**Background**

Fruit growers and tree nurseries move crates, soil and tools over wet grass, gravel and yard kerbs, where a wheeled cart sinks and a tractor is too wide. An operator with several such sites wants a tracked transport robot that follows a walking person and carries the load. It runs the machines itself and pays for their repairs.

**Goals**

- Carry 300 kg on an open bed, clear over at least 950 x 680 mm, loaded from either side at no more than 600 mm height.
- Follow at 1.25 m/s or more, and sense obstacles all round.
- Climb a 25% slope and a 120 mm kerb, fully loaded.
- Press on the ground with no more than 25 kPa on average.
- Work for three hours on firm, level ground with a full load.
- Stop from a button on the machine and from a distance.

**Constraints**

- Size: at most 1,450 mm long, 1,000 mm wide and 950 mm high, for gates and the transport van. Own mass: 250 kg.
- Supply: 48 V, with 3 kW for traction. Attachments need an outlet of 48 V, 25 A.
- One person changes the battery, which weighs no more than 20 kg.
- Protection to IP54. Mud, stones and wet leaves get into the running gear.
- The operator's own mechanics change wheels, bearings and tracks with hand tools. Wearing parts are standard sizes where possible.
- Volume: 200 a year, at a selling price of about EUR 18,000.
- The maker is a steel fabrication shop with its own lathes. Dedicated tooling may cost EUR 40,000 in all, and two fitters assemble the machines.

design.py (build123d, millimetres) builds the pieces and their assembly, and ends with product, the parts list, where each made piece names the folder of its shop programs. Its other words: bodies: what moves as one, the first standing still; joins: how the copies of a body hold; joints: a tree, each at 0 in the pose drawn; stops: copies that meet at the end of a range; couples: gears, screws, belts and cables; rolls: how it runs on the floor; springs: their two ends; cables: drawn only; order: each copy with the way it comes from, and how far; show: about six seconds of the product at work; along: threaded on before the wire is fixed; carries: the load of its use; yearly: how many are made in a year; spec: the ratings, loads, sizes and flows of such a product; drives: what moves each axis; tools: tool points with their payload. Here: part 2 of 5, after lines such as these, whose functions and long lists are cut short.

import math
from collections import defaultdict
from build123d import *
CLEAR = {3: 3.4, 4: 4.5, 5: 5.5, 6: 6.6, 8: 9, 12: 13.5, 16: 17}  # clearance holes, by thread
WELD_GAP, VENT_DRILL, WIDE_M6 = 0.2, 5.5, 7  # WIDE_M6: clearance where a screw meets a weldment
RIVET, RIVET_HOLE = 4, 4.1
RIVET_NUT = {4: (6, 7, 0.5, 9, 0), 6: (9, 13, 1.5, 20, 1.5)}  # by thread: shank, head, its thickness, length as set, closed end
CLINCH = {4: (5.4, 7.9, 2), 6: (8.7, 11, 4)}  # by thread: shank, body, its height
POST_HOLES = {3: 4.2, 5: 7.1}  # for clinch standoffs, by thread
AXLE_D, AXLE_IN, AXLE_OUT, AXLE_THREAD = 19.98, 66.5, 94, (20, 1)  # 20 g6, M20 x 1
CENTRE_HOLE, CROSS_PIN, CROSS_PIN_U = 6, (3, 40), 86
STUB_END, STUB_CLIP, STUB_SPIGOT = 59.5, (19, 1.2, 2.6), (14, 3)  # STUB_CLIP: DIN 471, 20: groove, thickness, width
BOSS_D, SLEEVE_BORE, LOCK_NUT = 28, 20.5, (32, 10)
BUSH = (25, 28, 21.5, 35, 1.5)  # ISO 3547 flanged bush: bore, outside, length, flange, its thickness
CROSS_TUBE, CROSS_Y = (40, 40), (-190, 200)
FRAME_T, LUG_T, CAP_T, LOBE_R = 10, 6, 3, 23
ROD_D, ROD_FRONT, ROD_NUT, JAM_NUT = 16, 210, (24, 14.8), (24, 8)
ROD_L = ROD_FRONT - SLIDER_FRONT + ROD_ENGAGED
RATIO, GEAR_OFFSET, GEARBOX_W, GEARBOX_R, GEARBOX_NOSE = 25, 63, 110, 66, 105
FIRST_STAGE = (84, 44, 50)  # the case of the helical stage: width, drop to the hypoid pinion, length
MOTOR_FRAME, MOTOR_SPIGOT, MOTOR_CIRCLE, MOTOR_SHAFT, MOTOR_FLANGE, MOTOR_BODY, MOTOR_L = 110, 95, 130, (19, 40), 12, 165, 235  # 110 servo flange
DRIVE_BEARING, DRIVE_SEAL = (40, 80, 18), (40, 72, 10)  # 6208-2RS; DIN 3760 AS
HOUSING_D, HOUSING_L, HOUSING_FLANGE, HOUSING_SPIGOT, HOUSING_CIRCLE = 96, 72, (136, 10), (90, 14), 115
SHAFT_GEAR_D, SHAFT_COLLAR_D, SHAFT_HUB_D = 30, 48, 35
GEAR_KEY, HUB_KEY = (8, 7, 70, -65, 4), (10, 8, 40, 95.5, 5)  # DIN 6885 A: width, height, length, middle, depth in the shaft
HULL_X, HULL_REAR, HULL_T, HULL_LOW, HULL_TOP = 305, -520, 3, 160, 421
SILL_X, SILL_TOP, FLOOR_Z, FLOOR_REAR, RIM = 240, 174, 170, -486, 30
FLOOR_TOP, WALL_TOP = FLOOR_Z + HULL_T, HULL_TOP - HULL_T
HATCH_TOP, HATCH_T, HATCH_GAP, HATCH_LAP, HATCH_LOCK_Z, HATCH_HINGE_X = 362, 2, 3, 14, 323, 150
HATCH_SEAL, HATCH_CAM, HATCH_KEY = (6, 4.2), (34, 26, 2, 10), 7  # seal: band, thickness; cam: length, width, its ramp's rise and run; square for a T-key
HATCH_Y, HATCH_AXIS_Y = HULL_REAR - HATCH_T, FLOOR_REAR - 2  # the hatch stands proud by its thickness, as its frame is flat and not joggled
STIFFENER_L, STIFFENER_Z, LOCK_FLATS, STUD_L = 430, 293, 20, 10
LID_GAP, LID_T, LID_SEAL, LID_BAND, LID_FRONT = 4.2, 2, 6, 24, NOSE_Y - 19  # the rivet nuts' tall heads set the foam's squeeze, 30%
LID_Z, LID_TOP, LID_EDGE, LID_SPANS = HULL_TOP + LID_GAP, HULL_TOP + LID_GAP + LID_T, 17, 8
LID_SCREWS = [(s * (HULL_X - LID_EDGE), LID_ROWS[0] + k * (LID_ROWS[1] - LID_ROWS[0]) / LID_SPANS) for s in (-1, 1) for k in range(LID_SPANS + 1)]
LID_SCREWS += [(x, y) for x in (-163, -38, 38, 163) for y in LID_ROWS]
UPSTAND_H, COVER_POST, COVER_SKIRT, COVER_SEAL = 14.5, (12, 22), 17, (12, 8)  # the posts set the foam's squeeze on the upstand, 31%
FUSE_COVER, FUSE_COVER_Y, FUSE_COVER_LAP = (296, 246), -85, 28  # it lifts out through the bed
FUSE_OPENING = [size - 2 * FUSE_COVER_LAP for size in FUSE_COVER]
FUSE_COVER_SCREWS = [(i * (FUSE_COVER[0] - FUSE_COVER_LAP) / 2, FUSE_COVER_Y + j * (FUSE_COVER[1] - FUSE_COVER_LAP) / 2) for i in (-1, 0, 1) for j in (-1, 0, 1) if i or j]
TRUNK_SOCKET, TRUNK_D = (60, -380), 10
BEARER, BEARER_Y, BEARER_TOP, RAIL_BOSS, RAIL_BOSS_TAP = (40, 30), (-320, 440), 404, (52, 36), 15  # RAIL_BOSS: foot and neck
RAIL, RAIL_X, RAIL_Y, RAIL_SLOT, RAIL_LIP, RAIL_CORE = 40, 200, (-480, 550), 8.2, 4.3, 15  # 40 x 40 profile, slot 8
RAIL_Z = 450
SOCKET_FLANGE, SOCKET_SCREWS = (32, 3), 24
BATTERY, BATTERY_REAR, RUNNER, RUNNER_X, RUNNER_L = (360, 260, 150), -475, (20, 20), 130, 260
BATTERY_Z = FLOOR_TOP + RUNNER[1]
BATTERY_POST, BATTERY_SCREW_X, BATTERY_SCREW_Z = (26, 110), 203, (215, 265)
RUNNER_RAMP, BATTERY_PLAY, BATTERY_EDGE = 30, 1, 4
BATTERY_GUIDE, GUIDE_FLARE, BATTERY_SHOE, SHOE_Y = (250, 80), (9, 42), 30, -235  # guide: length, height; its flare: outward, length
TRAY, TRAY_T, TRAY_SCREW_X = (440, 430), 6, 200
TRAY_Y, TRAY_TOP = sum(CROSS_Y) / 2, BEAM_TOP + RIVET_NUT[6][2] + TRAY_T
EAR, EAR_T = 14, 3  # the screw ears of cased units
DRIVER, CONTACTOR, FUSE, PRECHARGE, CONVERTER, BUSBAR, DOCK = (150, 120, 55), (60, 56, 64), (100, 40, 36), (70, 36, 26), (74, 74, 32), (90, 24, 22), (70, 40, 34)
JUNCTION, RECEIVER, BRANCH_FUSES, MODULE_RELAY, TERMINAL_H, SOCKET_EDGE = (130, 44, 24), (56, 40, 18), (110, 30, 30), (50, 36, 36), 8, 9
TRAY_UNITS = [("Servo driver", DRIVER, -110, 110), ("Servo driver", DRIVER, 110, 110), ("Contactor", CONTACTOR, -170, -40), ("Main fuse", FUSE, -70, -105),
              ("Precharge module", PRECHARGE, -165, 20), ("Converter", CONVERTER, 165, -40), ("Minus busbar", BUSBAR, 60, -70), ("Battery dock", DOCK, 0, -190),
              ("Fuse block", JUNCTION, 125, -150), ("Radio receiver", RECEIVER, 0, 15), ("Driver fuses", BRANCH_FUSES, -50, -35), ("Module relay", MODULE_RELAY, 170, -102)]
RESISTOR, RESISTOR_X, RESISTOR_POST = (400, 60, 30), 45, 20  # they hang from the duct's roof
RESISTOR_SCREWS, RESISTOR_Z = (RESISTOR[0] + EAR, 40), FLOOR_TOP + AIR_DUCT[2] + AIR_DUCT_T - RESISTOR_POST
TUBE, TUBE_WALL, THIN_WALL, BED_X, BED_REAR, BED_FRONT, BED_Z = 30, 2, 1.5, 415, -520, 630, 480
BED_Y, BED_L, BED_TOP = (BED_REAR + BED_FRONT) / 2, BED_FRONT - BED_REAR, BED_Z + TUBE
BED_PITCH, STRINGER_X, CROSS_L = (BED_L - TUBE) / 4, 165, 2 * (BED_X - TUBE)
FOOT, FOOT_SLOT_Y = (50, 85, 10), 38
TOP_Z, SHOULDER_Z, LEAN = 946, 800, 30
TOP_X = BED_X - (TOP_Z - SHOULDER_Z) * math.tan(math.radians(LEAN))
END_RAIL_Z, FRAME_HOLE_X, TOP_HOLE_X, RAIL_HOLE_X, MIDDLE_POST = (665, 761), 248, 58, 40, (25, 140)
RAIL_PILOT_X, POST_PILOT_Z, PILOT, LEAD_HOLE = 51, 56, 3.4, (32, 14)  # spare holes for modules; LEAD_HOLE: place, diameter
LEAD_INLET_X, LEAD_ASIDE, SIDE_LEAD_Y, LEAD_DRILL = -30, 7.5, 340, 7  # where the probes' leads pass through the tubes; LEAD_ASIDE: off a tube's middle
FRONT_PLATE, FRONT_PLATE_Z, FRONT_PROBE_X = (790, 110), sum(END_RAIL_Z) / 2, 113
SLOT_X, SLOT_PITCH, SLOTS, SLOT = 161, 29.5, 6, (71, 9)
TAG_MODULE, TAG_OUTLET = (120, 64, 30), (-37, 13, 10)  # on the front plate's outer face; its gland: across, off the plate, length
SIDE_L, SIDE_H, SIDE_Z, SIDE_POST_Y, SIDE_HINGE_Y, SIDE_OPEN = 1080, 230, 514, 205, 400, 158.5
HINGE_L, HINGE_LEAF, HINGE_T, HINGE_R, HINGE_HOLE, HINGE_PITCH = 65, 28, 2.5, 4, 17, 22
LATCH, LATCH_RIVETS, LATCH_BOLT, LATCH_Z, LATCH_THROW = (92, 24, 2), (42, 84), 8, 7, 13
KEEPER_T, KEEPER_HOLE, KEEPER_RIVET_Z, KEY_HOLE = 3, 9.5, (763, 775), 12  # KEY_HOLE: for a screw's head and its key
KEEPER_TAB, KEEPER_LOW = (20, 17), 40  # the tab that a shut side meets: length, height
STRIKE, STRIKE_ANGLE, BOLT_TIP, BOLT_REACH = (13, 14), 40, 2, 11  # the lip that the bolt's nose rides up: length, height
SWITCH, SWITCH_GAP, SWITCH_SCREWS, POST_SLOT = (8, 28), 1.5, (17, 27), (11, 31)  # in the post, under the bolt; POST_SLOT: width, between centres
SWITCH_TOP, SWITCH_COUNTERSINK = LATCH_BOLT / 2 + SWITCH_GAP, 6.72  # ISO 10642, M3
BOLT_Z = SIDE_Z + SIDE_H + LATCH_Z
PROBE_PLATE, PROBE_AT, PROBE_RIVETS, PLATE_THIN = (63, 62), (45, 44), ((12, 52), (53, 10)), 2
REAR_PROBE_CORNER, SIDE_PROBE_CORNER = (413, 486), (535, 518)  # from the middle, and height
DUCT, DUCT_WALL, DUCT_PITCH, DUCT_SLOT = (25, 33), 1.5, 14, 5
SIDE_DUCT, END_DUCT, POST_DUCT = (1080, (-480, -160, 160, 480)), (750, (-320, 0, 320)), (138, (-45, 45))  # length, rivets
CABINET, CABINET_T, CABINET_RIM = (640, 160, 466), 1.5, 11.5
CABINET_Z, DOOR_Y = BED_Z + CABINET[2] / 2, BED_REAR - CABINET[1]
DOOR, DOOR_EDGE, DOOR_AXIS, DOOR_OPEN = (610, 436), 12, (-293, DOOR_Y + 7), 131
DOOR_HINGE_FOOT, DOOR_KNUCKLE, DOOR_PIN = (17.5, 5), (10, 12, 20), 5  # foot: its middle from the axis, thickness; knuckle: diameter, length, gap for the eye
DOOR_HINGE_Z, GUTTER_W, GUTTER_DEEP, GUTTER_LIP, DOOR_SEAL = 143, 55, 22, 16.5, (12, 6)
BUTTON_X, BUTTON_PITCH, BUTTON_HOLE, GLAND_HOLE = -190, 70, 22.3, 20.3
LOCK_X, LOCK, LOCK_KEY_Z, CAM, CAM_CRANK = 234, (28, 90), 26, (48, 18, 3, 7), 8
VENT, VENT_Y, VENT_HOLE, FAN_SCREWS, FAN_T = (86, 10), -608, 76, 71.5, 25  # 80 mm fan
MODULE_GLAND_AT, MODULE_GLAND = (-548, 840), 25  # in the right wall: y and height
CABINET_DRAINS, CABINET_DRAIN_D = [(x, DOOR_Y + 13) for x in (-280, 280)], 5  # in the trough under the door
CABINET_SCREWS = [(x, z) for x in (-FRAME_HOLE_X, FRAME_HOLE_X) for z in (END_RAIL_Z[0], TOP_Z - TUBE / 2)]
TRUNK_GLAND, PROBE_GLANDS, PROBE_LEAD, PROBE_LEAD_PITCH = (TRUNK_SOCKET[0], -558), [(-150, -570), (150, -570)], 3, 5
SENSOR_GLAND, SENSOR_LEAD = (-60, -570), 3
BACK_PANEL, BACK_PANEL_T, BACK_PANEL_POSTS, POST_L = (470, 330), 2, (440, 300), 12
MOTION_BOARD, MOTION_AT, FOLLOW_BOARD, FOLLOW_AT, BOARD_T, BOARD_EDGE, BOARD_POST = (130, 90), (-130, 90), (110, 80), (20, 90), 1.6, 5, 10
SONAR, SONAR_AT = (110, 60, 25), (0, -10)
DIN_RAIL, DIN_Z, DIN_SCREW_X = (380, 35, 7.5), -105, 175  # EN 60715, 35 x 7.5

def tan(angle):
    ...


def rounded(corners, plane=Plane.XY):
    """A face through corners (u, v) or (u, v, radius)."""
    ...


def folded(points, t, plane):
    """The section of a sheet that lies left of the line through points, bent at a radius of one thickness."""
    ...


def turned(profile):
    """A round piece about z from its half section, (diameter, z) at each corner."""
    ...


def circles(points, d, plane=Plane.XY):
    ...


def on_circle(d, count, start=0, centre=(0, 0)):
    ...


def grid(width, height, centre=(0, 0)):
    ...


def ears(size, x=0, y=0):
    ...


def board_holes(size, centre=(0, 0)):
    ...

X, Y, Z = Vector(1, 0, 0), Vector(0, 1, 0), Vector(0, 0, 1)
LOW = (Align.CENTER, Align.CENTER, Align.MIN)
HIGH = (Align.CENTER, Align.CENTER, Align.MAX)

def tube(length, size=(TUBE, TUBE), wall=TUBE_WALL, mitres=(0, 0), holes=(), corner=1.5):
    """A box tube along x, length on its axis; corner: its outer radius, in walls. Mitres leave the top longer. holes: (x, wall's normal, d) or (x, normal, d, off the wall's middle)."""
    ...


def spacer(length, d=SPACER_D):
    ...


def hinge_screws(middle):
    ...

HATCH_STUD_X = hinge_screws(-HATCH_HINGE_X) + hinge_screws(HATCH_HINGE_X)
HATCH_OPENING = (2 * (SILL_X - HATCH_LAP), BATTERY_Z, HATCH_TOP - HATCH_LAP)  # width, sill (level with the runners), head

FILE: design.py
def make_hatch_frame():
    """Welded behind the rear wall; the hatch's seal bears on it and the cam catches behind it."""
    y, (width, sill, head), x = HULL_REAR + HULL_T, HATCH_OPENING, SILL_X - WELD_GAP
    with BuildPart() as part:
        extrude(folded([(y, HATCH_TOP + 10), (y, FLOOR_TOP), (FLOOR_REAR + 8, FLOOR_TOP)], HULL_T, Plane.YZ), x, both=True)
        with BuildSketch(Plane.XZ.offset(-y)):
            with Locations((0, HATCH_TOP + 10)):
                Rectangle(2 * SILL_X + 20, HATCH_TOP + 10 - FLOOR_TOP - 3 * HULL_T, align=(Align.CENTER, Align.MAX))
        extrude(amount=-HULL_T)
        with BuildSketch(Plane.XZ.offset(-y)):
            with Locations((0, (sill + head) / 2)):
                RectangleRounded(width, head - sill, 5)
        extrude(amount=-HULL_T, mode=Mode.SUBTRACT)
    return part.part


def make_hatch():
    with BuildPart() as part:
        extrude(folded([(HATCH_Y, HATCH_TOP - HATCH_GAP), (HATCH_Y, FLOOR_Z), (HATCH_AXIS_Y - 2, FLOOR_Z)], HATCH_T, Plane.YZ), SILL_X - HATCH_GAP, both=True)
        with BuildSketch(Plane.XZ.offset(-HATCH_Y)):
            with Locations((0, HATCH_LOCK_Z)):
                Circle(BUTTON_HOLE / 2)
                Rectangle(LOCK_FLATS + 0.3, 2 * BUTTON_HOLE, mode=Mode.INTERSECT)
        extrude(amount=-HATCH_T, mode=Mode.SUBTRACT)
        extrude(circles([(x, HATCH_AXIS_Y - HINGE_HOLE) for x in HATCH_STUD_X], 4, Plane.XY.offset(FLOOR_Z)), HATCH_T, mode=Mode.SUBTRACT)
    return part.part


def make_hatch_stiffener():
    """It carries the lock's pull out to the hatch's corners."""
    return tube(STIFFENER_L, RUNNER, THIN_WALL)


def frame_gasket(width, height, band, t):
    with BuildPart() as part:
        with BuildSketch():
            RectangleRounded(width, height, 4)
            RectangleRounded(width - 2 * band, height - 2 * band, 3, mode=Mode.SUBTRACT)
        extrude(amount=t)
    return part.part


def make_hatch_seal():
    """Narrow and soft: about 150 N squeezes it by 29%, which takes 1.3 N m at the T-key."""
    width, sill, head = HATCH_OPENING
    return frame_gasket(width + 16, head - sill + 16, *HATCH_SEAL)


def make_lid_seal():
    edge = LID_EDGE - LID_BAND / 2
    with BuildPart() as part:
        with Locations((0, (HULL_REAR + LID_FRONT) / 2)):
            add(frame_gasket(2 * (HULL_X - edge), LID_FRONT - HULL_REAR - 2 * edge, LID_BAND, LID_SEAL))
        with Locations(*LID_SCREWS):
            Hole(RIVET_NUT[6][1] / 2 + 0.25)
    return part.part


def make_fuse_cover_seal():
    """Glued in the cover. Only the upstand's edge presses it, with about 350 N in all."""
    return frame_gasket(*[size - LID_T + COVER_SEAL[0] for size in FUSE_OPENING], *COVER_SEAL)


def make_boss_seal():
    with BuildPart() as part:
        Cylinder(RAIL_BOSS[0] / 2, LID_SEAL, align=LOW)
        Hole(RAIL_BOSS[1] / 2)
    return part.part


RAIL_SCREWS = [(s * RAIL_X, y) for s in (-1, 1) for y in BEARER_Y]


def make_hull_lid():
    with BuildPart() as part:
        extrude(rounded([(-HULL_X, HULL_REAR, 4), (HULL_X, HULL_REAR, 4), (HULL_X, LID_FRONT, 4), (-HULL_X, LID_FRONT, 4)]), LID_T)
        for points, d in ((LID_SCREWS, WIDE_M6), (RAIL_SCREWS, RAIL_BOSS[1] + 3), (FUSE_COVER_SCREWS, COVER_POST[0] + WELD_GAP), ([TRUNK_SOCKET], BUTTON_HOLE)):
            with Locations(*points):
                Hole(d / 2)
        with BuildSketch():
            with Locations((0, FUSE_COVER_Y)):
                RectangleRounded(*FUSE_OPENING, 2 * LID_T)
        extrude(amount=LID_T, mode=Mode.SUBTRACT)
    return part.part


def make_lid_upstand():
    """Two stand in the lid's opening, welded tight to it and to each other."""
    x, y = [size / 2 - WELD_GAP - LID_T for size in FUSE_OPENING]
    with BuildPart() as part:
        extrude(folded([(-x, 0), (-x, y), (x, y), (x, 0)], LID_T, Plane.XY), LID_T + UPSTAND_H, dir=Z)
    return part.part


def make_cover_post():
    """It stands in a hole of the lid, flush below, and is welded tight there; its thread is blind."""
    return spacer(COVER_POST[1], COVER_POST[0])


def pan(width, height, edge, t):
    """A sheet with its outer face on z = 0 and its four edges folded down."""
    with BuildPart() as part:
        for span, other, plane in ((width, height, Plane.XZ), (height, width, Plane.YZ)):
            extrude(folded([(span / 2, -edge), (span / 2, 0), (-span / 2, 0), (-span / 2, -edge)], t, plane), other / 2 - 2 * t, both=True)
    return part.part


def make_fuse_cover():
    """Its skirt stiffens it and reaches down past the upstand's edge; the screws lie outside the seal."""
    with BuildPart() as part:
        with Locations((0, FUSE_COVER_Y)):
            add(pan(*FUSE_COVER, COVER_SKIRT, LID_T))
        with Locations(*FUSE_COVER_SCREWS):
            Hole(CLEAR[6] / 2)
    return part.part


def make_lid_bearer():
    return tube(2 * (HULL_X - HULL_T), BEARER, holes=[(0, -Z, VENT_DRILL)])


def rail_boss_profile():
    """Its shoulder carries the lid's seal, and its neck the rail's solid corners; the thread is blind."""
    (foot, neck), shoulder, top = RAIL_BOSS, HULL_TOP - BEARER_TOP, RAIL_Z - RAIL / 2 - BEARER_TOP
    end = top - RAIL_BOSS_TAP
    return [(0, 0), (foot - 1, 0), (foot, 0.5), (foot, shoulder), (neck, shoulder), (neck, top - 0.5), (neck - 1, top), (8, top), (8, end), (6.8, end), (6.8, end - 4), (0, end - 6)]


def make_rail_boss():
    return turned(rail_boss_profile())


def rail_outline():
    """Four corners, and a T-slot in each side."""
    top, lip, core = RAIL / 2, RAIL / 2 - RAIL_LIP, RAIL_CORE / 2
    half = [(top - 0.6, top - 0.6), (top - 2, top), (RAIL_SLOT / 2, top), (RAIL_SLOT / 2, lip), (10, lip), (10, core + 5.5), (4.5, core)]
    side = half + [(-u, v) for u, v in half[:0:-1]]
    return side + [(-v, u) for u, v in side] + [(-u, -v) for u, v in side] + [(v, -u) for u, v in side]


RAIL_PORTS = [((0, 0), 6.8), *[(corner, 5) for corner in grid(30, 30)]]
RAIL_L, RAIL_HOLES, RAIL_BORE = RAIL_Y[1] - RAIL_Y[0], [y - RAIL_Y[0] for y in BEARER_Y], 17


def make_deck_rail():
    with BuildPart() as part:
        with BuildSketch(Plane.YZ):
            Polygon(*rail_outline(), align=None)
            for centre, d in RAIL_PORTS:
                with Locations(centre):
                    Circle(d / 2, mode=Mode.SUBTRACT)
        extrude(amount=RAIL_L)
        with Locations(*[(x, 0, RAIL / 2) for x in RAIL_HOLES]):
            CounterBoreHole(CLEAR[8] / 2, RAIL_BORE / 2, (RAIL - RAIL_CORE) / 2)
    return part.part


def make_battery_runner():
    """Its rear end is a ramp for the pack's nose."""
    return tube(RUNNER_L - RUNNER[1] / 2 / tan(RUNNER_RAMP), RUNNER, mitres=(RUNNER_RAMP - 90, 0))


def make_battery_guide():
    """About half its height, so that turned over it serves the other side; its mouth is flared."""
    x, front = BATTERY[0] / 2 + BATTERY_PLAY, BATTERY_REAR + BATTERY[1]
    mouth = front - BATTERY_GUIDE[0]
    with BuildPart() as part:
        extrude(folded([(x, front), (x, mouth + GUIDE_FLARE[1]), (x + GUIDE_FLARE[0], mouth)], PLATE_THIN, Plane.XY), BATTERY_GUIDE[1] / 2, both=True)
    return part.part


def make_battery_shoe():
    """It stands over the guides and holds the pack's nose down."""
    x, top = BATTERY[0] / 2 + BATTERY_PLAY + PLATE_THIN, BATTERY_Z + BATTERY[2] + BATTERY_PLAY
    with BuildPart() as part:
        extrude(folded([(-x, FLOOR_TOP), (-x, top), (x, top), (x, FLOOR_TOP)], PLATE_THIN, Plane.XZ), BATTERY_SHOE / 2, both=True)
    return part.part


def make_battery_post():
    with BuildPart() as part:
        extrude(rounded([(-BATTERY_POST[0] / 2, 0), (BATTERY_POST[0] / 2, 0), (BATTERY_POST[0] / 2, BATTERY_POST[1], 5), (-BATTERY_POST[0] / 2, BATTERY_POST[1], 5)]), LUG_T)
        with Locations(*[(0, z - FLOOR_TOP) for z in BATTERY_SCREW_Z]):
            Hole(3)
    return part.part


TRAY_SCREWS = [(s * TRAY_SCREW_X, y) for s in (-1, 1) for y in CROSS_Y]


def make_driver_tray():
    with BuildPart() as part:
        with BuildSketch():
            with Locations((0, TRAY_Y)):
                RectangleRounded(*TRAY, 8)
        extrude(amount=TRAY_T)
        with Locations(*TRAY_SCREWS):
            Hole(WIDE_M6 / 2)
        with Locations(*[p for _, size, x, y in TRAY_UNITS for p in ears(size, x, y)]):
            Hole(2)
    return part.part


# Bed, end frames and drop sides. Hinges lie on a tube's -y wall.
def mounting_holes(x):
    """A pair for the cabinet, whose screws bear inside the rear wall, and a plain pair at x."""
    return [hole for s in (-1, 1) for hole in ((s * FRAME_HOLE_X, -Y, WIDE_M6), (s * FRAME_HOLE_X, Y, KEY_HOLE), (s * x, -Y, WIDE_M6), (s * x, Y, WIDE_M6))]


HINGE_NUT_HOLES = [(x, -Y, RIVET_NUT[4][0]) for s in (-1, 1) for x in hinge_screws(s * SIDE_HINGE_Y)]


def make_bed_rail():
    return tube(BED_L - 2 * TUBE, holes=HINGE_NUT_HOLES + [(x, -Z, RIVET_HOLE) for x in SIDE_DUCT[1]])


def make_bed_end():
    x, z = REAR_PROBE_CORNER[0] - PROBE_RIVETS[1][0], REAR_PROBE_CORNER[1] + PROBE_RIVETS[1][1] - BED_Z - TUBE / 2
    return tube(CROSS_L, holes=[(s * x, -Y, RIVET_HOLE, z) for s in (-1, 1)] + [(x, -Z, RIVET_HOLE) for x in END_DUCT[1]])


def make_bed_cross():
    return tube(CROSS_L, holes=[(0, -Z, VENT_DRILL)])


def make_bed_stringer():
    return tube(BED_PITCH - TUBE, wall=THIN_WALL, holes=[(0, -Z, VENT_DRILL)])


def make_bed_foot():
    """About the middle of the cross member that it lies under."""
    with BuildPart() as part:
        with BuildSketch():
            with Locations((0, FOOT[1] / 2 - TUBE / 2 - 5)):
                RectangleRounded(*FOOT[:2], 6)
            with Locations((0, FOOT_SLOT_Y)):
                SlotOverall(22, 10, mode=Mode.SUBTRACT)
        extrude(amount=FOOT[2])
    return part.part


POST_LENGTH = SHOULDER_Z - BED_Z - TUBE / 2 * tan(LEAN / 2)
SLOPE_MITRES = (LEAN / 2, 45 - LEAN / 2)
SLOPE_LENGTH = (TOP_Z - SHOULDER_Z) / math.cos(math.radians(LEAN)) - TUBE / 2 * sum(map(tan, SLOPE_MITRES))
TOP_LENGTH = 2 * TOP_X - TUBE * tan(SLOPE_MITRES[1])
POST_SLOT_X = BOLT_Z - POST_SLOT[1] / 2 - BED_Z - POST_LENGTH / 2  # from the post's middle


def corner_post(outer):
    """x is up and z away from the bed's middle; outer: the wall that faces the end of the robot."""
    middle = BED_Z + POST_LENGTH / 2
    probe = (REAR_PROBE_CORNER[1] + PROBE_RIVETS[0][1] - middle, outer, RIVET_HOLE, REAR_PROBE_CORNER[0] - PROBE_RIVETS[0][0] - BED_X + TUBE / 2)
    lead = (REAR_PROBE_CORNER[1] + PROBE_AT[1] - middle, -Z, LEAD_DRILL, -outer.Y * LEAD_ASIDE)
    with BuildPart() as part:
        add(tube(POST_LENGTH, mitres=(0, LEAN / 2), holes=[probe, lead, *[(z - middle, wall, RIVET_HOLE) for z in KEEPER_RIVET_Z for wall in (-Y, Y)]]))
        with BuildSketch(Plane((POST_SLOT_X, 0, 0), x_dir=X, z_dir=-outer)):
            SlotCenterToCenter(POST_SLOT[1], POST_SLOT[0])
        extrude(amount=TUBE, mode=Mode.SUBTRACT)
    return part.part


def make_left_post():
    return corner_post(-Y)


def make_right_post():
    return corner_post(Y)


def make_slope_tube():
    return tube(SLOPE_LENGTH, wall=THIN_WALL, mitres=SLOPE_MITRES)


def make_top_rail():
    return tube(TOP_LENGTH, wall=THIN_WALL, mitres=(SLOPE_MITRES[1],) * 2, holes=mounting_holes(TOP_HOLE_X))


def make_end_rail():
    return tube(CROSS_L, wall=THIN_WALL, holes=mounting_holes(RAIL_HOLE_X) + [(s * RAIL_PILOT_X, -Y, PILOT) for s in (-1, 1)] + [(LEAD_HOLE[0], Z, LEAD_HOLE[1]), (LEAD_INLET_X, -Z, LEAD_HOLE[1])])


def make_middle_post():
    return tube(MIDDLE_POST[1], (MIDDLE_POST[0],) * 2, holes=[(x, Z, RIVET_HOLE) for x in POST_DUCT[1]] + [(e * POST_PILOT_Z, -Y, PILOT) for e in (-1, 1)])


def make_front_plate():
    with BuildPart() as part:
        with BuildSketch():
            RectangleRounded(*FRONT_PLATE, 3)
            for s in (-1, 1):
                with Locations(*[(s * (SLOT_X + k * SLOT_PITCH), 0) for k in range(SLOTS)]):
                    SlotOverall(*SLOT, rotation=s * 45, mode=Mode.SUBTRACT)
                with Locations((s * FRONT_PROBE_X, 0)):
                    Circle(BUTTON_HOLE / 2, mode=Mode.SUBTRACT)
        extrude(amount=PLATE_THIN)
        with Locations(*ears(TAG_MODULE)):
            Hole(2)
    return part.part


def make_side_top_rail():
    return tube(SIDE_L - TUBE, wall=THIN_WALL, mitres=(45, 45), holes=[(s * (SIDE_L / 2 - x), Z, RIVET_HOLE) for s in (-1, 1) for x in LATCH_RIVETS])


def make_side_bottom_rail():
    x, z = SIDE_PROBE_CORNER[0] - PROBE_RIVETS[1][0], SIDE_PROBE_CORNER[1] + PROBE_RIVETS[1][1] - SIDE_Z - TUBE / 2
    leads = [hole for s in (-1, 1) for hole in ((s * (SIDE_PROBE_CORNER[0] - PROBE_AT[0]), Z, LEAD_DRILL, LEAD_ASIDE), (s * SIDE_LEAD_Y, -Y, LEAD_DRILL))]
    return tube(SIDE_L - TUBE, wall=THIN_WALL, mitres=(-45, -45), holes=HINGE_NUT_HOLES + leads + [(s * x, -Y, RIVET_HOLE, z) for s in (-1, 1)])


def make_side_end_post():
    """Drilled in both walls, so that it serves either end."""
    x, z = SIDE_PROBE_CORNER[1] + PROBE_RIVETS[0][1] - SIDE_Z - SIDE_H / 2, SIDE_PROBE_CORNER[0] - PROBE_RIVETS[0][0] - SIDE_L / 2 + TUBE / 2
    return tube(SIDE_H - TUBE, wall=THIN_WALL, mitres=(45, 45), holes=[(x, wall, RIVET_HOLE, z) for wall in (-Y, Y)])


def make_side_post():
    return tube(SIDE_H - 2 * TUBE, wall=THIN_WALL, holes=[(TUBE - SIDE_H / 2 + 15, Y, 3.4)])


def make_probe_plate():
    with BuildPart() as part:
        with BuildSketch():
            RectangleRounded(*PROBE_PLATE, 3, align=Align.MIN)
            with Locations(PROBE_AT):
                Circle(BUTTON_HOLE / 2, mode=Mode.SUBTRACT)
            with Locations(*PROBE_RIVETS):
                Circle(CLEAR[4] / 2, mode=Mode.SUBTRACT)
        extrude(amount=PLATE_THIN / 2, both=True)
    return part.part


def keeper(hand):
    """About the hole for the latch's bolt. Its lip reaches round the post's corner and lifts the bolt: about 45 N at the top rail slam a side shut.
    Its tab stops the side upright, with the bolt before the hole."""
    (length, height), top, x, bend = KEEPER_TAB, LATCH_Z + 1, TUBE / 2 + KEEPER_T, Vector(TUBE / 2 - 1, 0)
    lip = bend + Vector(STRIKE[0], 0).rotate(Axis.Z, -STRIKE_ANGLE)
    with BuildPart() as part:
        extrude(rounded([(-11, -KEEPER_LOW, 3), (11, -KEEPER_LOW, 3), (11, 31, 3), (-11, 31, 3)]), KEEPER_T, dir=Z)
        extrude(folded([(-x, length), (-x, 0), (-10, 0)], KEEPER_T, Plane.XZ.offset(top)), height, dir=-Y)
        extrude(folded([(10, 0), bend, lip], KEEPER_T, Plane.XZ), STRIKE[1] / 2, both=True)
        Hole(KEEPER_HOLE / 2)
        with Locations(*[(0, z - BOLT_Z) for z in KEEPER_RIVET_Z]):
            Hole(RIVET_HOLE / 2)
        with Locations(*[(0, -y, KEEPER_T) for y in SWITCH_SCREWS]):
            CounterSinkHole(CLEAR[3] / 2, SWITCH_COUNTERSINK / 2, counter_sink_angle=90)
        if hand < 0:
            mirror(about=Plane.YZ, mode=Mode.REPLACE)
    return part.part


def make_keeper():
    return keeper(1)


def make_mirrored_keeper():
    return keeper(-1)

# Cabinet. Its pieces stand about the middle of its back.
def make_cabinet_shell():
    (width, depth, height), t = CABINET, CABINET_T
    x = width / 2
    with BuildPart() as part:
        extrude(folded([(x - CABINET_RIM, -depth), (x, -depth), (x, 0), (-x, 0), (-x, -depth), (CABINET_RIM - x, -depth)], t, Plane.XY), height / 2, both=True)
        for points, d in (([(x, z - CABINET_Z) for x, z in CABINET_SCREWS], CLINCH[6][0]), (grid(*BACK_PANEL_POSTS), POST_HOLES[5])):
            extrude(circles(points, d, Plane.XZ), t, mode=Mode.SUBTRACT)
        for points, d in (([(VENT_Y - BED_REAR, 0)], VENT_HOLE), (grid(FAN_SCREWS, FAN_SCREWS, (VENT_Y - BED_REAR, 0)), CLEAR[4])):
            extrude(circles(points, d, Plane.YZ), width, both=True, mode=Mode.SUBTRACT)
        extrude(circles([(MODULE_GLAND_AT[0] - BED_REAR, MODULE_GLAND_AT[1] - CABINET_Z)], MODULE_GLAND + 0.3, Plane.YZ), width, mode=Mode.SUBTRACT)
    return part.part


def cabinet_cap(*holes):
    """Roof or floor, its outer face on z = 0; welded into the shell and ground flush."""
    (width, depth, _), t = CABINET, CABINET_T
    x, lip = width / 2 - t, width / 2 - CABINET_RIM - WELD_GAP
    half = [(lip, -depth - 1), (lip, 2 * t - depth), (x, 2 * t - depth), (x, -t, t)]
    with BuildPart() as part:
        extrude(folded([(0, 0), (-depth, 0), (-depth, -CABINET_RIM)], t, Plane.YZ), width / 2, both=True)
        extrude(rounded(half + [(-c[0], *c[1:]) for c in half[::-1]]), depth, both=True, mode=Mode.INTERSECT)
        for points, d in holes:
            with Locations(*[(x, y - BED_REAR) for x, y in points]):
                Hole(d / 2)
    return part.part


def make_cabinet_roof():
    return cabinet_cap()


def make_cabinet_floor():
    """It goes in turned over."""
    return cabinet_cap(([(-x, y) for x, y in (*PROBE_GLANDS, TRUNK_GLAND, SENSOR_GLAND)], GLAND_HOLE), (CABINET_DRAINS, CABINET_DRAIN_D))


GUTTER_REACH, GUTTER_FLAT = GUTTER_W - CABINET_T, GUTTER_W - 3 * CABINET_T


def gutter(floor, lip):
    """Along x, from the wall at y = 0; its lip stands up against the door's seal. floor, lip: their half lengths."""
    with BuildPart() as part:
        extrude(folded([(0, 0), (GUTTER_REACH, 0), (GUTTER_REACH, GUTTER_LIP + CABINET_T)], CABINET_T, Plane.YZ), lip, both=True)
        Box(2 * floor, GUTTER_FLAT, CABINET_T, align=(Align.CENTER, Align.MIN, Align.MIN))
    return part.part


def make_long_gutter():
    """It runs from wall to wall, and its lip covers the ends of the upright gutters' lips; the corners are welded tight."""
    x = CABINET[0] / 2 - CABINET_T
    return gutter(x, x - GUTTER_FLAT)


def make_side_gutter():
    x = CABINET[2] / 2 - CABINET_T
    return gutter(x - GUTTER_FLAT, x - GUTTER_REACH)


def make_cabinet_door():
    """Its outer face is z = 0."""
    t = CABINET_T
    with BuildPart() as part:
        add(pan(*DOOR, DOOR_EDGE, t))
        with BuildSketch():
            with Locations(*[(BUTTON_X, k * BUTTON_PITCH) for k in (-1, 0, 1)], (LOCK_X, LOCK_KEY_Z)):
                Circle(BUTTON_HOLE / 2)
            with Locations((LOCK_X, -LOCK_KEY_Z)):
                Circle(3.1)
        extrude(amount=-t, mode=Mode.SUBTRACT)
    return part.part


def make_door_seal():
    less = 2 * GUTTER_W - DOOR_SEAL[0] - CABINET_T
    return frame_gasket(CABINET[0] - less, CABINET[2] - less, *DOOR_SEAL)


BOARD_POSTS = board_holes(MOTION_BOARD, MOTION_AT) + board_holes(FOLLOW_BOARD, FOLLOW_AT)
DIN_SCREWS = [(s * DIN_SCREW_X, DIN_Z) for s in (-1, 1)]
UNIT_SCREWS = ears(SONAR, *SONAR_AT)


def make_back_panel():
    with BuildPart() as part:
        with BuildSketch():
            RectangleRounded(*BACK_PANEL, 5)
        extrude(amount=BACK_PANEL_T)
        for points, d in ((grid(*BACK_PANEL_POSTS), CLEAR[5]), (BOARD_POSTS, POST_HOLES[3]), (DIN_SCREWS + UNIT_SCREWS, CLINCH[4][0])):
            with Locations(*points):
                Hole(d / 2)
    return part.part


def board(size):
    with BuildPart() as part:
        Box(*size, BOARD_T, align=LOW)
        with Locations(*board_holes(size)):
            Hole(1.6)
    return part.part


def make_motion_board():
    return board(MOTION_BOARD)


def make_follow_board():
    return board(FOLLOW_BOARD)


# Bought parts. A screw's or a panel part's origin is the face that bears on the work.
def ring(outside, bore, start, end):
    return turned([(bore, start), (outside, start), (outside, end), (bore, end)])


SCREW_HEADS = {"ISO4762": {4: (7, 4, 3), 6: (10, 6, 5), 8: (13, 8, 6), 12: (18, 12, 10)}, "ISO7380": {3: (5.7, 1.65, 2), 4: (7.6, 2.2, 2.5), 5: (9.5, 2.75, 3), 6: (10.5, 3.3, 4), 8: (14, 4.4, 5)},
               "ISO7045": {3: (5.6, 2.4, 2), 4: (8, 3.1, 2.5)}}  # head diameter, height, drive
# Screws and hinge nuts go in with medium thread locker.
SCREWS = {"Housing screw": ("ISO4762", 8, 35), "Motor screw": ("ISO4762", 8, 25), "Sprocket screw": ("ISO4762", 8, 25), "Shaft screw": ("ISO4762", 12, 25),
          "Rail screw": ("ISO4762", 8, 40), "Foot screw": ("ISO4762", 8, 22), "Cover screw": ("ISO7380", 6, 12), "Lid screw": ("ISO7380", 6, 12), "Rim screw": ("ISO7380", 6, 20), "Tray screw": ("ISO7380", 6, 20),
          "Cabinet screw": ("ISO7380", 6, 10), "Panel screw": ("ISO7380", 5, 10), "Small screw": ("ISO7380", 4, 8), "Unit screw": ("ISO7380", 4, 10), "Hinge screw": ("ISO7380", 4, 12),
          "Fan screw": ("ISO4762", 4, 35), "Board screw": ("ISO7045", 3, 6), "Socket screw": ("ISO7045", 3, 6), "Cheek screw": ("ISO7380", 8, 20), "Shoe screw": ("ISO7380", 6, 35),
          "Switch screw": ("ISO10642", 3, 10)}
BRIGHT_SCREWS = ("Hinge screw", "Socket screw")
RIVETS = {"Short rivet": PLATE_THIN + THIN_WALL, "Plate rivet": PLATE_THIN + TUBE_WALL, "Keeper rivet": KEEPER_T + TUBE_WALL}  # grip
RIVET_NUTS = {"Hull rivet nut": (6, HULL_T, 0), "Rim rivet nut": (6, HULL_T, LID_GAP), "Bed rivet nut": (4, TUBE_WALL, 0),
              "Side rivet nut": (4, THIN_WALL, 0)}  # thread, grip, height of a spacer head
GROMMETS = {"Rail grommet": (9, LEAD_HOLE[1], THIN_WALL), "Side grommet": (3.5, LEAD_DRILL, THIN_WALL), "Post grommet": (3.5, LEAD_DRILL, TUBE_WALL)}  # bore, hole, wall
WASHER_M8 = (16, 8.4, 1.6)
BULGE = 1.5  # what a rivet nut folds up behind the wall


def make_screw(name):
    standard, d, length = SCREWS[name]
    head, height, drive = SCREW_HEADS[standard][d]
    shoulder, crown = {"ISO4762": (0.9, 0.9), "ISO7380": (0.15, 0.45), "ISO7045": (0.45, 0.6)}[standard]
    with BuildPart() as part:
        with BuildSketch(Plane.XZ):
            with BuildLine():
                Polyline((crown * head / 2, height), (0, height), (0, -length), (0.42 * d, -length), (d / 2, 0.08 * d - length), (d / 2, 0), (head / 2, 0), (head / 2, shoulder * height))
                SagittaArc((head / 2, shoulder * height), (crown * head / 2, height), -0.1 * (1 - shoulder) * height)
            make_face()
        revolve(axis=Axis.Z)
        with BuildSketch(Plane.XY.offset(height)):
            RegularPolygon(drive / 2, 6, major_radius=False)
        extrude(amount=-0.55 * height, mode=Mode.SUBTRACT)
    return part.part


def make_switch_screw():
    _, d, length = SCREWS["Switch screw"]
    with BuildPart() as part:
        add(turned([(0, 0), (SWITCH_COUNTERSINK, 0), (d, (d - SWITCH_COUNTERSINK) / 2), (d, 0.3 - length), (d - 0.6, -length), (0, -length)]))
        with BuildSketch():
            RegularPolygon(1, 6, major_radius=False)
        extrude(amount=-1.1, mode=Mode.SUBTRACT)
    return part.part


def make_grommet(name):
    bore, hole, wall = GROMMETS[name]
    half = [(bore, 1.5), (hole + 1, 1.5), (hole + 2.5, 0.7), (hole + 2.5, 0), (hole, 0)]
    return turned(half + [(d, -wall - z) for d, z in half[::-1]])


def make_grease_nipple():
    """Its head points along x."""
    with BuildPart() as part:
        with BuildSketch():
            RegularPolygon(4.5, 6, major_radius=False, rotation=30)
        extrude(amount=12)
        Cylinder(3, 5.5, align=HIGH)
        with Locations(Plane.YZ.shift_origin((0, 0, 8))):
            add(turned([(0, 0), (6, 0), (6, 6), (4.5, 8), (4.5, 9.5), (6.5, 11), (6.5, 12), (4, 14), (0, 14)]))
    return part.part


def make_rivet(name):
    """A blind rivet as set, its mandrel broken off."""
    d, grip = RIVET, RIVETS[name]
    return turned([(0, -1), (2.2, -1), (2.2, 1.3), (d, 1.2), (6.5, 0.8), (2 * d, 0.2), (2 * d, 0), (d, 0), (d, -grip), (5.8, -grip), (5.8, -grip - 1.5), (d, -grip - 3), (0, -grip - 3.5)])


def make_rivet_nut(name):
    d, grip, spacer_head = RIVET_NUTS[name]
    (shank, head, flat_head, length, closed), back = RIVET_NUT[d], -grip - BULGE
    t = spacer_head or flat_head
    end = [(0, -length), (0, closed - length), (d, closed - length)] if closed else [(d, -length)]
    return turned([(head, t), (head, 0), (shank, 0), (shank, -grip), (shank + 2.5, -grip), (shank + 2.5, back), (shank, back), (shank, -length), *end, (d, back), (d + 0.5, back), (d + 0.5, t)])


def clinch_nut(d):
    shank, body, height = CLINCH[d]
    return turned([(d, -0.9), (shank, -0.9), (shank, 0), (body, 0), (body, height), (d, height)])


def nut(d, flats, height):
    with BuildPart() as part:
        with BuildSketch():
            RegularPolygon(flats / 2, 6, major_radius=False)
        extrude(amount=height)
        Hole(d / 2)
    return part.part


def make_lock_nut():
    d, height = LOCK_NUT
    with BuildPart() as part:
        add(turned([(AXLE_THREAD[0], 0), (BOSS_D, 0), (d, 1), (d, height - 2), (d - 4, height), (AXLE_THREAD[0], height)]))
        with PolarLocations(d / 2, 4, 45):
            Box(4, 4, height, align=LOW, mode=Mode.SUBTRACT)
    return part.part


def inner_ring(size, land, balls=0):
    """balls: how far their row stands over the land."""
    bore, _, width = size
    half = [(land + balls, width / 4), (land, width / 4)] * bool(balls) + [(land, 0), (bore, 0)]
    return turned(half + [(v, width - z) for v, z in half[::-1]])


def outer_ring(size, land, seal, balls=0):
    _, d, width = size
    half = [(land + balls + 0.06, width / 4 - 0.03), (land + 0.3, width / 4 - 0.03)] * bool(balls) + [(land + 0.3, 0.3), (seal, 0.3), (seal, 0), (d, 0)]
    return turned(half + [(v, width - z) for v, z in half[::-1]])


def make_bush():
    bore, d, length, flange, t = BUSH
    return turned([(bore, t), (flange, t), (flange, 0), (d, 0), (d, t - length), (bore, t - length)])


def make_tension_rod():
    return turned([(0, 0), (0, -ROD_L), (ROD_D, -ROD_L), (ROD_D, 0)])


def make_cross_pin():
    return ring(CROSS_PIN[0], 1.8, -CROSS_PIN[1] / 2, CROSS_PIN[1] / 2)


def make_shaft_seal():
    """Both lips press on the shaft."""
    bore, d, width = DRIVE_SEAL
    lip = bore - 0.4
    return turned([(d, 0), (d, width), (lip, width), (lip, width - 1), (bore + 3, width - 3), (lip, 3), (bore + 7, 1), (bore + 7, width - 3), (d - 5, width - 3), (d - 5, 0)])


def circlip(groove, t, width):
    with BuildPart() as part:
        add(ring(groove, groove - 2 * width, 0, t))
        with Locations((groove / 2, 0, 0)):
            Box(3 * width, groove / 5, t, align=LOW, mode=Mode.SUBTRACT)
    return part.part


def make_stub_circlip():
    groove, t, width = STUB_CLIP
    with BuildPart() as part:
        add(ring(groove + 2 * width, groove, 0, t))
        with Locations((groove / 2, 0, 0)):
            Box(3 * width, width, t, align=LOW, mode=Mode.SUBTRACT)
    return part.part


def key(size):
    with BuildPart() as part:
        with BuildSketch(Plane((0, 0, 0), x_dir=Z, z_dir=X)):
            SlotOverall(size[2], size[0])
        extrude(amount=size[1])
    return part.part


MOTOR_HOLES = on_circle(MOTOR_CIRCLE, 4, 45)
GEARBOX_INPUT = Plane((0, -GEARBOX_NOSE, GEAR_OFFSET), x_dir=-X, z_dir=Y)  # the motor's flange face


def make_gearbox_case():
    """Output along x, input along y above it; tapped on both faces, so that it serves either side.
    A helical stage behind the flange drives the hypoid pinion, 19 above the output."""
    half = GEARBOX_W / 2
    with BuildPart() as part:
        with BuildSketch(Plane.YZ):
            RectangleRounded(2 * GEARBOX_R, 2 * GEARBOX_R, 40)
        extrude(amount=half, both=True)
        with BuildSketch(GEARBOX_INPUT):
            RectangleRounded(MOTOR_FRAME, MOTOR_FRAME, 6)
        extrude(amount=MOTOR_FLANGE + 2)
        width, drop, length = FIRST_STAGE
        with BuildSketch(GEARBOX_INPUT):
            with Locations((0, -drop / 2)):
                SlotCenterToCenter(drop, width, rotation=90)
        extrude(amount=length)
        extrude(circles([(0, 0)], 76, GEARBOX_INPUT), GEARBOX_NOSE + 58)
        for points, d, depth in (([(0, 0)], MOTOR_SPIGOT + 0.05, 4), ([(0, 0)], 30.1, 50), ([(0, 0)], 25, GEARBOX_NOSE + 32), (MOTOR_HOLES, 8, MOTOR_FLANGE + 2)):
            extrude(circles(points, d, GEARBOX_INPUT), depth, mode=Mode.SUBTRACT)
        extrude(circles([(0, 0)], 52.1, GEARBOX_INPUT.offset(19.95)), 15.1, mode=Mode.SUBTRACT)
        for d, width in ((45.1, half), (102, 13)):
            extrude(circles([(0, 0)], d, Plane.YZ), width, both=True, mode=Mode.SUBTRACT)
        for s in (-1, 1):
            for points, d, depth in (([(0, 0)], HOUSING_SPIGOT[0], 5), (on_circle(HOUSING_CIRCLE, 6), 8, 16)):
                extrude(circles(points, d, Plane.YZ.offset(s * half)), -s * depth, mode=Mode.SUBTRACT)
    return part.part


def make_gearbox_output():
    half, wheel_d = GEARBOX_W / 2, 2 * (GEAR_OFFSET - 13)
    with BuildPart() as part:
        add(turned([(SHAFT_GEAR_D, -half), (45, -half), (45, -12.9), (wheel_d, -12.9), (wheel_d, 12.9), (45, 12.9), (45, half), (SHAFT_GEAR_D, half)]))
        Box(SHAFT_GEAR_D / 2 + 3.3, GEAR_KEY[0], GEARBOX_W, align=(Align.MIN, Align.CENTER, Align.CENTER), mode=Mode.SUBTRACT)
    return part.part


def make_gearbox_input():
    d, length = MOTOR_SHAFT
    with BuildPart() as part:
        add(turned([(d, 5), (30, 5), (30, 20), (52, 20), (52, 35), (30, 35), (30, 49.9), (24, 49.9), (24, GEARBOX_NOSE + 30), (0, GEARBOX_NOSE + 30), (0, length + 2), (d, length + 2)]))
        Box(d / 2 + 2.8, 6, length + 2, align=(Align.MIN, Align.CENTER, Align.MIN), mode=Mode.SUBTRACT)
    return part.part


MOTOR_SOCKETS = [(-140, 26), (-200, 20)]  # power and brake, encoder: place behind the flange, diameter
MOTOR_SOCKET_TOP, PLUG_GRIP = MOTOR_FRAME / 2 + 14, 8
MOTOR_PLUGS = {"Motor plug": (26, 16, 55), "Encoder plug": (18, 12, 42)}  # outlet: diameter, height over the socket, reach


def make_motor_stator():
    with BuildPart() as part:
        with BuildSketch():
            RectangleRounded(MOTOR_FRAME, MOTOR_FRAME, 6)
        extrude(amount=-MOTOR_BODY)
        extrude(circles(on_circle(MOTOR_CIRCLE + 14, 4, 45), 32, Plane.XY.offset(-MOTOR_FLANGE)), -MOTOR_BODY, mode=Mode.SUBTRACT)
        extrude(circles(MOTOR_HOLES, CLEAR[8]), -MOTOR_FLANGE, mode=Mode.SUBTRACT)
        Cylinder(MOTOR_FRAME / 2 - 4, MOTOR_L, align=HIGH)  # brake and encoder
        Cylinder(MOTOR_SPIGOT / 2, 3.5, align=LOW)
        for z, d in MOTOR_SOCKETS:
            extrude(circles([(0, z)], d, Plane.XZ), -MOTOR_SOCKET_TOP)
        add(turned([(0, 4), (20.1, 4), (20.1, -20), (61, -20), (61, -140), (20.1, -140), (20.1, -MOTOR_L + 15), (0, -MOTOR_L + 15)]), mode=Mode.SUBTRACT)
    return part.part


def angled_plug(name, socket):
    """On top of its socket, the outlet along x."""
    d, height, reach = MOTOR_PLUGS[name]
    with BuildPart() as part:
        add(turned([(socket, -PLUG_GRIP), (socket + 6, -PLUG_GRIP), (socket + 6, 2), (socket + 2, 3), (socket + 2, height + d / 2), (socket - 2, height + d / 2 + 2), (0, height + d / 2 + 2), (0, 0), (socket, 0)]))
        extrude(circles([(0, height)], d, Plane.YZ), reach)
    return part.part


def make_motor_rotor():
    d, length = MOTOR_SHAFT
    with BuildPart() as part:
        add(turned([(0, length), (d, length), (d, 4), (20, 4), (20, -20.1), (60, -20.1), (60, -139.9), (20, -139.9), (20, -MOTOR_L + 16), (0, -MOTOR_L + 16)]))
        with Locations((0, 0, 8)):
            Box(d / 2 + 2.5, 6, length - 10, align=(Align.MIN, Align.CENTER, Align.MIN))
    return part.part


def unit(size, studs=0, fins=0):
    """A cased unit on two screw ears, with terminal studs, or two rows of sockets, on top."""
    length, width, height = size
    with BuildPart() as part:
        with BuildSketch():
            RectangleRounded(length + 2 * EAR, min(width, 30), 3)
            with Locations(*ears(size)):
                Circle(CLEAR[4] / 2, mode=Mode.SUBTRACT)
        extrude(amount=EAR_T)
        with BuildSketch():
            RectangleRounded(length, width, 4)
        extrude(amount=height)
        if fins:
            with Locations((0, 0, height)):
                with GridLocations(length / (fins + 1), 0, fins, 1):
                    Box(5, width - 50, 12, align=HIGH, mode=Mode.SUBTRACT)
        if studs:
            extrude(circles(terminals(size, studs), 10, Plane.XY.offset(height)), TERMINAL_H)
        else:
            with Locations(*[(0, s * (width / 2 - SOCKET_EDGE), height) for s in (-1, 1)]):
                Box(length - 12, 12, TERMINAL_H, align=LOW)
    return part.part


def make_brake_resistor():
    """A ribbed case with a foot at each end."""
    length, width, height = RESISTOR
    with BuildPart() as part:
        with BuildSketch(Plane.YZ):
            RectangleRounded(width, height, 2, align=(Align.CENTER, Align.MIN))
            with Locations((0, height)):
                with GridLocations(7, 0, 7, 1):
                    Rectangle(3.5, 6, mode=Mode.SUBTRACT)
        extrude(amount=length / 2, both=True)
        Box(length + 2 * EAR, width - 6, EAR_T, align=LOW)
        with GridLocations(*RESISTOR_SCREWS, 2, 2):
            Hole(CLEAR[5] / 2)
    return part.part


def terminals(size, count):
    return [((k - (count - 1) / 2) * (size[0] - 20) / (count - 1), 0) for k in range(count)]


DOCK_PLUG, DOCK_Z, DOCK_LEAD_IN = (50, 18), TRAY_TOP + 17, 3


def make_battery_dock():
    with BuildPart() as part:
        add(unit(DOCK, 2))
        with Locations((0, -DOCK[1] / 2, DOCK_Z - TRAY_TOP)):
            Box(DOCK_PLUG[0] + 0.4, 32, DOCK_PLUG[1] + 0.4, mode=Mode.SUBTRACT)
        chamfer(part.faces().sort_by(Axis.Y)[0].inner_wires()[0].edges(), DOCK_LEAD_IN)
    return part.part


def make_battery():
    """About the lower edge of its rear face. It slides in like a drawer and plugs into the dock."""
    width, length, height = BATTERY
    with BuildPart() as part:
        Box(width, length, height, align=(Align.CENTER, Align.MIN, Align.MIN))
        fillet(part.edges().filter_by(Axis.Y), 5)
        chamfer([edge for end in part.faces().filter_by(Axis.Y) for edge in end.edges()], BATTERY_EDGE)
        with BuildSketch(Plane.XZ):
            with Locations((0, sum(BATTERY_SCREW_Z) / 2 - BATTERY_Z)):
                RectangleRounded(2 * BATTERY_SCREW_X + BATTERY_POST[0], 80, 5)
            with Locations(*[(s * BATTERY_SCREW_X, z - BATTERY_Z) for s in (-1, 1) for z in BATTERY_SCREW_Z]):
                Circle(CLEAR[6] / 2, mode=Mode.SUBTRACT)
        extrude(amount=EAR_T)
        extrude(rounded([(-60, 0), (-60, -32, 10), (60, -32, 10), (60, 0), (52, 0), (52, -24, 3), (-52, -24, 3), (-52, 0)], Plane.XY.offset(42)), 12)
        with Locations((0, length, DOCK_Z - BATTERY_Z)):
            Box(DOCK_PLUG[0], 20, DOCK_PLUG[1], align=(Align.CENTER, Align.MIN, Align.CENTER))
        chamfer(part.faces().sort_by(Axis.Y)[-1].edges(), DOCK_LEAD_IN / 2)
    return part.part


def make_slot_nut():
    """Its shoulders, on z = 0, bear under the lips of a rail's slot."""
    with BuildPart() as part:
        extrude(rounded([(-9, 0), (-9, -2.5), (-4, -7), (4, -7), (9, -2.5), (9, 0), (3.9, 0), (3.9, 2), (-3.9, 2), (-3.9, 0)], Plane.XZ), 11, both=True)
        extrude(circles([(0, 0)], 8), 10, both=True, mode=Mode.SUBTRACT)
    return part.part


def hinge_leaf(way):
    """About the pin, which lies along y; it is screwed to the plane x = HINGE_R. The leaf toward -z has the pin."""
    step = HINGE_L / 5
    with BuildPart() as part:
        with BuildSketch(Plane.YZ.offset(HINGE_R)):
            with Locations((0, way * (HINGE_LEAF + HINGE_R + 0.4) / 2)):
                RectangleRounded(HINGE_L, HINGE_LEAF - HINGE_R - 0.4, 2)
            with Locations(*[(y, way * HINGE_HOLE) for y in hinge_screws(0)]):
                Circle(CLEAR[4] / 2, mode=Mode.SUBTRACT)
        extrude(amount=-HINGE_T)
        for k in (-1, 1) if way > 0 else (-2, 0, 2):
            with BuildSketch(Plane.XZ.offset(k * step)):
                Circle(HINGE_R)
                with Locations((HINGE_R - HINGE_T / 2, way * 4)):
                    Rectangle(HINGE_T, 8)
            extrude(amount=step / 2 - 0.1, both=True)
        extrude(circles([(0, 0)], 4.1 if way > 0 else 4, Plane.XZ), HINGE_L / 2 + 2, both=True, mode=Mode.SUBTRACT if way > 0 else Mode.ADD)
    return part.part


def make_door_hinge_arm():
    """A fork about the door's axis; its foot is welded in the gutter."""
    (middle, t), (d, knuckle, gap), foot = DOOR_HINGE_FOOT, DOOR_KNUCKLE, DOOR_Y + GUTTER_DEEP - DOOR_AXIS[1]
    with BuildPart() as part:
        with BuildSketch(Plane.XY.offset(-knuckle)):
            Circle(d / 2)
            add(rounded([(0, -t / 2), (middle + t / 2, -t / 2, 3), (middle + t / 2, foot), (middle - t / 2, foot), (middle - t / 2, t / 2, 1), (0, t / 2)]))
        extrude(amount=gap + 2 * knuckle)
        Box(2 * d - 2, 2 * d, gap, align=LOW, mode=Mode.SUBTRACT)
        Hole(DOOR_PIN / 2)
    return part.part


def make_door_hinge_eye():
    d, _, gap = DOOR_KNUCKLE
    with BuildPart() as part:
        with BuildSketch():
            Circle(d / 2)
            Rectangle(d, DOOR_AXIS[1] - DOOR_Y - CABINET_T, align=(Align.CENTER, Align.MAX))
            Circle(DOOR_PIN / 2 + 0.1, mode=Mode.SUBTRACT)
        extrude(amount=gap - 0.4)
    return part.part


def make_door_hinge_pin():
    _, knuckle, gap = DOOR_KNUCKLE
    top = gap + knuckle
    return turned([(0, 2 - knuckle), (DOOR_PIN - 2, 2 - knuckle), (DOOR_PIN, 4 - knuckle), (DOOR_PIN, top), (DOOR_PIN + 3, top), (DOOR_PIN + 3, top + 2), (0, top + 2)])


def make_latch_case():
    """On the top rail, its mouth at the rail's end, y = 0."""
    length, width, t = LATCH
    with BuildPart() as part:
        with BuildSketch():
            RectangleRounded(width, length, 3, align=(Align.CENTER, Align.MAX))
            with Locations(*[(0, -y) for y in LATCH_RIVETS]):
                Circle(CLEAR[4] / 2, mode=Mode.SUBTRACT)
        extrude(amount=t)
        extrude(rounded([(-6, 0), (6, 0), (6, LATCH_Z + 6, 5), (-6, LATCH_Z + 6, 5)], Plane.XZ), 35, dir=-Y)
        extrude(circles([(0, LATCH_Z)], LATCH_BOLT + 0.1, Plane.XZ), 33, mode=Mode.SUBTRACT)
        with BuildSketch(Plane.XY.offset(LATCH_Z)):
            with Locations((0, -10 - LATCH_THROW / 2)):
                SlotCenterToCenter(LATCH_THROW, 4.04, rotation=90)
        extrude(amount=10, mode=Mode.SUBTRACT)
    return part.part


def make_latch_bolt():
    """Its nose is a cone at the angle of the keeper's lip, and ends clear of the keeper's hole, which bears on the full diameter."""
    nose = (LATCH_BOLT - BOLT_TIP) / 2 * tan(STRIKE_ANGLE)
    with BuildPart() as part:
        with Locations(Plane((0, 0, LATCH_Z), z_dir=Y)):
            add(turned([(0, -18), (LATCH_BOLT, -18), (LATCH_BOLT, BOLT_REACH - nose), (BOLT_TIP, BOLT_REACH), (0, BOLT_REACH)]))
        with Locations((0, -10, LATCH_Z)):
            add(turned([(0, 0), (4, 0), (4, 9), (8, 10), (8, 14), (0, 15)]))
    return part.part


def duct(length, rivets):
    """Along x, its base on z = 0. It has no lid; the leads are tied to its fingers, whose tips are bevelled."""
    width, height = DUCT
    count = int(length // DUCT_PITCH) - 1
    slot = [(DUCT_SLOT / 2, 8), (DUCT_SLOT / 2, height - 5), (1, height - 3.5), (1, height - 2), (DUCT_SLOT / 2 + 1.5, height + 1)]
    with BuildPart() as part:
        Box(length, width, height, align=LOW)
        with Locations((0, 0, DUCT_WALL)):
            Box(length, width - 2 * DUCT_WALL, height, align=LOW, mode=Mode.SUBTRACT)
        with BuildSketch(Plane.XZ):
            with GridLocations(DUCT_PITCH, 0, count, 1):
                Polygon(*slot, *[(-u, v) for u, v in slot[::-1]], align=None)
        extrude(amount=width, both=True, mode=Mode.SUBTRACT)
        extrude(circles([(x, 0) for x in rivets], CLEAR[4]), DUCT_WALL, mode=Mode.SUBTRACT)
    return part.part


def panel_part(thread, behind, head, bore=0):
    """A threaded barrel for a panel hole; head: (diameter, height) corners of what stands outside."""
    return turned([(bore, -behind), (thread, -behind), (thread, 0), *head, (bore, head[-1][1])])


BUTTON_BACK, PROBE_BACK, GLAND_BACK, STOP_TRAVEL, STOP_COLLAR = 30, 14, 10, 4, 7


def make_stop_switch():
    with BuildPart() as part:
        add(panel_part(22, BUTTON_BACK, [(27, 0), (27, STOP_COLLAR - 1.5), (24, STOP_COLLAR)]))
        with Locations((0, 0, STOP_COLLAR)):
            Hole(5.05, STOP_COLLAR + 12)
    return part.part


def make_stop_mushroom():
    neck = STOP_COLLAR + STOP_TRAVEL
    with BuildPart() as part:
        revolve(rounded([(0, STOP_TRAVEL - 12), (5, STOP_TRAVEL - 12), (5, neck), (11, neck), (16, neck + 3), (16, neck + 11, 2), (0, neck + 11)], Plane.XZ), Axis.Z)
    return part.part


def make_button():
    return panel_part(22, BUTTON_BACK, [(25, 0), (25, 1.5), (23, 3), (18, 3), (18, 2.5)])


def make_probe():
    return panel_part(22, PROBE_BACK, [(27, 0), (27, 2), (25, 3), (17, 3), (17, 2.6)])


def make_radio_antenna():
    return panel_part(12, 12, [(17, 0), (17, 4), (14, 5), (13, 16), (10, 18)])


def make_side_switch():
    """On the keeper's back, about the bolt's axis. Its end face senses the bolt only when that has passed right through the keeper."""
    side, length = SWITCH
    with BuildPart() as part:
        with Locations((0, -SWITCH_TOP)):
            Box(side, length, side, align=(Align.CENTER, Align.MAX, Align.MAX))
        with Locations(*[(0, -y) for y in SWITCH_SCREWS]):
            Hole(1.5)
    return part.part


def make_drain_plug():
    return panel_part(12, 8, [(17, 0), (17, 4), (14, 6)])


def make_module_gland():
    """For the lead of a module; a plug stops it until one is fitted."""
    with BuildPart() as part:
        with BuildSketch():
            RegularPolygon(14.5, 6, major_radius=False)
        extrude(amount=24)
        add(turned([(0, 0), (33, 0), (33, 5), (26, 5), (26, 7.5), (33, 7.5), (33, 17), (28, 20), (26, 22.5), (22, 24), (17, 24), (17, 23), (0, 23)]), mode=Mode.INTERSECT)
        Cylinder(MODULE_GLAND / 2, 12, align=HIGH)
    return part.part


def make_follow_module():
    """Three antennas lie behind its radome, and their phases give the tag's bearing."""
    length, width, height = TAG_MODULE
    across, off, gland_length = TAG_OUTLET
    with BuildPart() as part:
        with BuildSketch():
            RectangleRounded(length, width, 8)
        extrude(amount=height)
        fillet(part.edges().group_by(Axis.Z)[-1], 5)
        with BuildSketch():
            RectangleRounded(length + 2 * EAR, 30, 3)
            with Locations(*ears(TAG_MODULE)):
                Circle(CLEAR[4] / 2, mode=Mode.SUBTRACT)
        extrude(amount=EAR_T)
        extrude(circles([(-across, off)], 12, Plane.XZ), width / 2 + gland_length)
    return part.part


PROBE_LEADS, SENSOR_LEADS = grid(PROBE_LEAD_PITCH, PROBE_LEAD_PITCH), on_circle(8, 5, -90)


def gland(leads, d):
    """Tightened on its leads."""
    with BuildPart() as part:
        add(panel_part(20, GLAND_BACK, [(20, 7), (24, 7), (24, 17), (19, 22)]))
        add(nut(19, 24, 4))
        with Locations(*leads):
            Hole(d / 2)
    return part.part


def make_capped_socket():
    """With its dust cap on, and the cap's strap."""
    with BuildPart() as part:
        add(panel_part(16, 16, [(21, 0), (21, 3), (18, 3), (18, 8), (20, 8), (20, 19), (6, 20), (6, 23)]))
        extrude(rounded([(-8, 1), (-30, 4, 8), (-30, 21, 8), (-2, 23), (-2, 21.5), (-28.5, 19.6, 6.5), (-28.5, 5.3, 6.5), (-8, 2.5)], Plane.YZ), 1.5, both=True)
    return part.part


def make_module_socket():
    with BuildPart() as part:
        add(panel_part(22, 18, [(22, 16)]))
        with BuildSketch():
            RectangleRounded(SOCKET_FLANGE[0], SOCKET_FLANGE[0], 4)
            with GridLocations(SOCKET_SCREWS, SOCKET_SCREWS, 2, 2):
                Circle(CLEAR[3] / 2, mode=Mode.SUBTRACT)
        extrude(amount=SOCKET_FLANGE[1])
    return part.part


def make_trunk_socket():
    return panel_part(22, 18, [(30, 0), (30, 3), (23, 3), (23, 16)])


def make_module_plug():
    return turned([(22, 6), (27, 6), (27, 22), (23, 24), (23, 46), (19, 48), (19, 56), (24, 56), (24, 64), (14, 64), (14, 50), (0, 50), (0, 16), (22, 16)])


TRUNK_OUTLET = (32, 44)  # height, reach


def make_trunk_plug():
    height, reach = TRUNK_OUTLET
    with BuildPart() as part:
        add(turned([(23, 6), (28, 6), (28, 20), (24, 21), (24, height + 10), (17, height + 13), (0, height + 13), (0, 16), (23, 16)]))
        extrude(circles([(0, height)], 19, Plane.XZ), reach)
    return part.part


def make_plug_boot():
    with BuildPart() as part:
        with BuildLine(Plane.YZ):
            FilletPolyline((0, 50), (0, 102), (-42, 102), radius=28)
        with BuildSketch(Plane.XY.offset(50)):
            Circle(7)
        sweep()
    return part.part
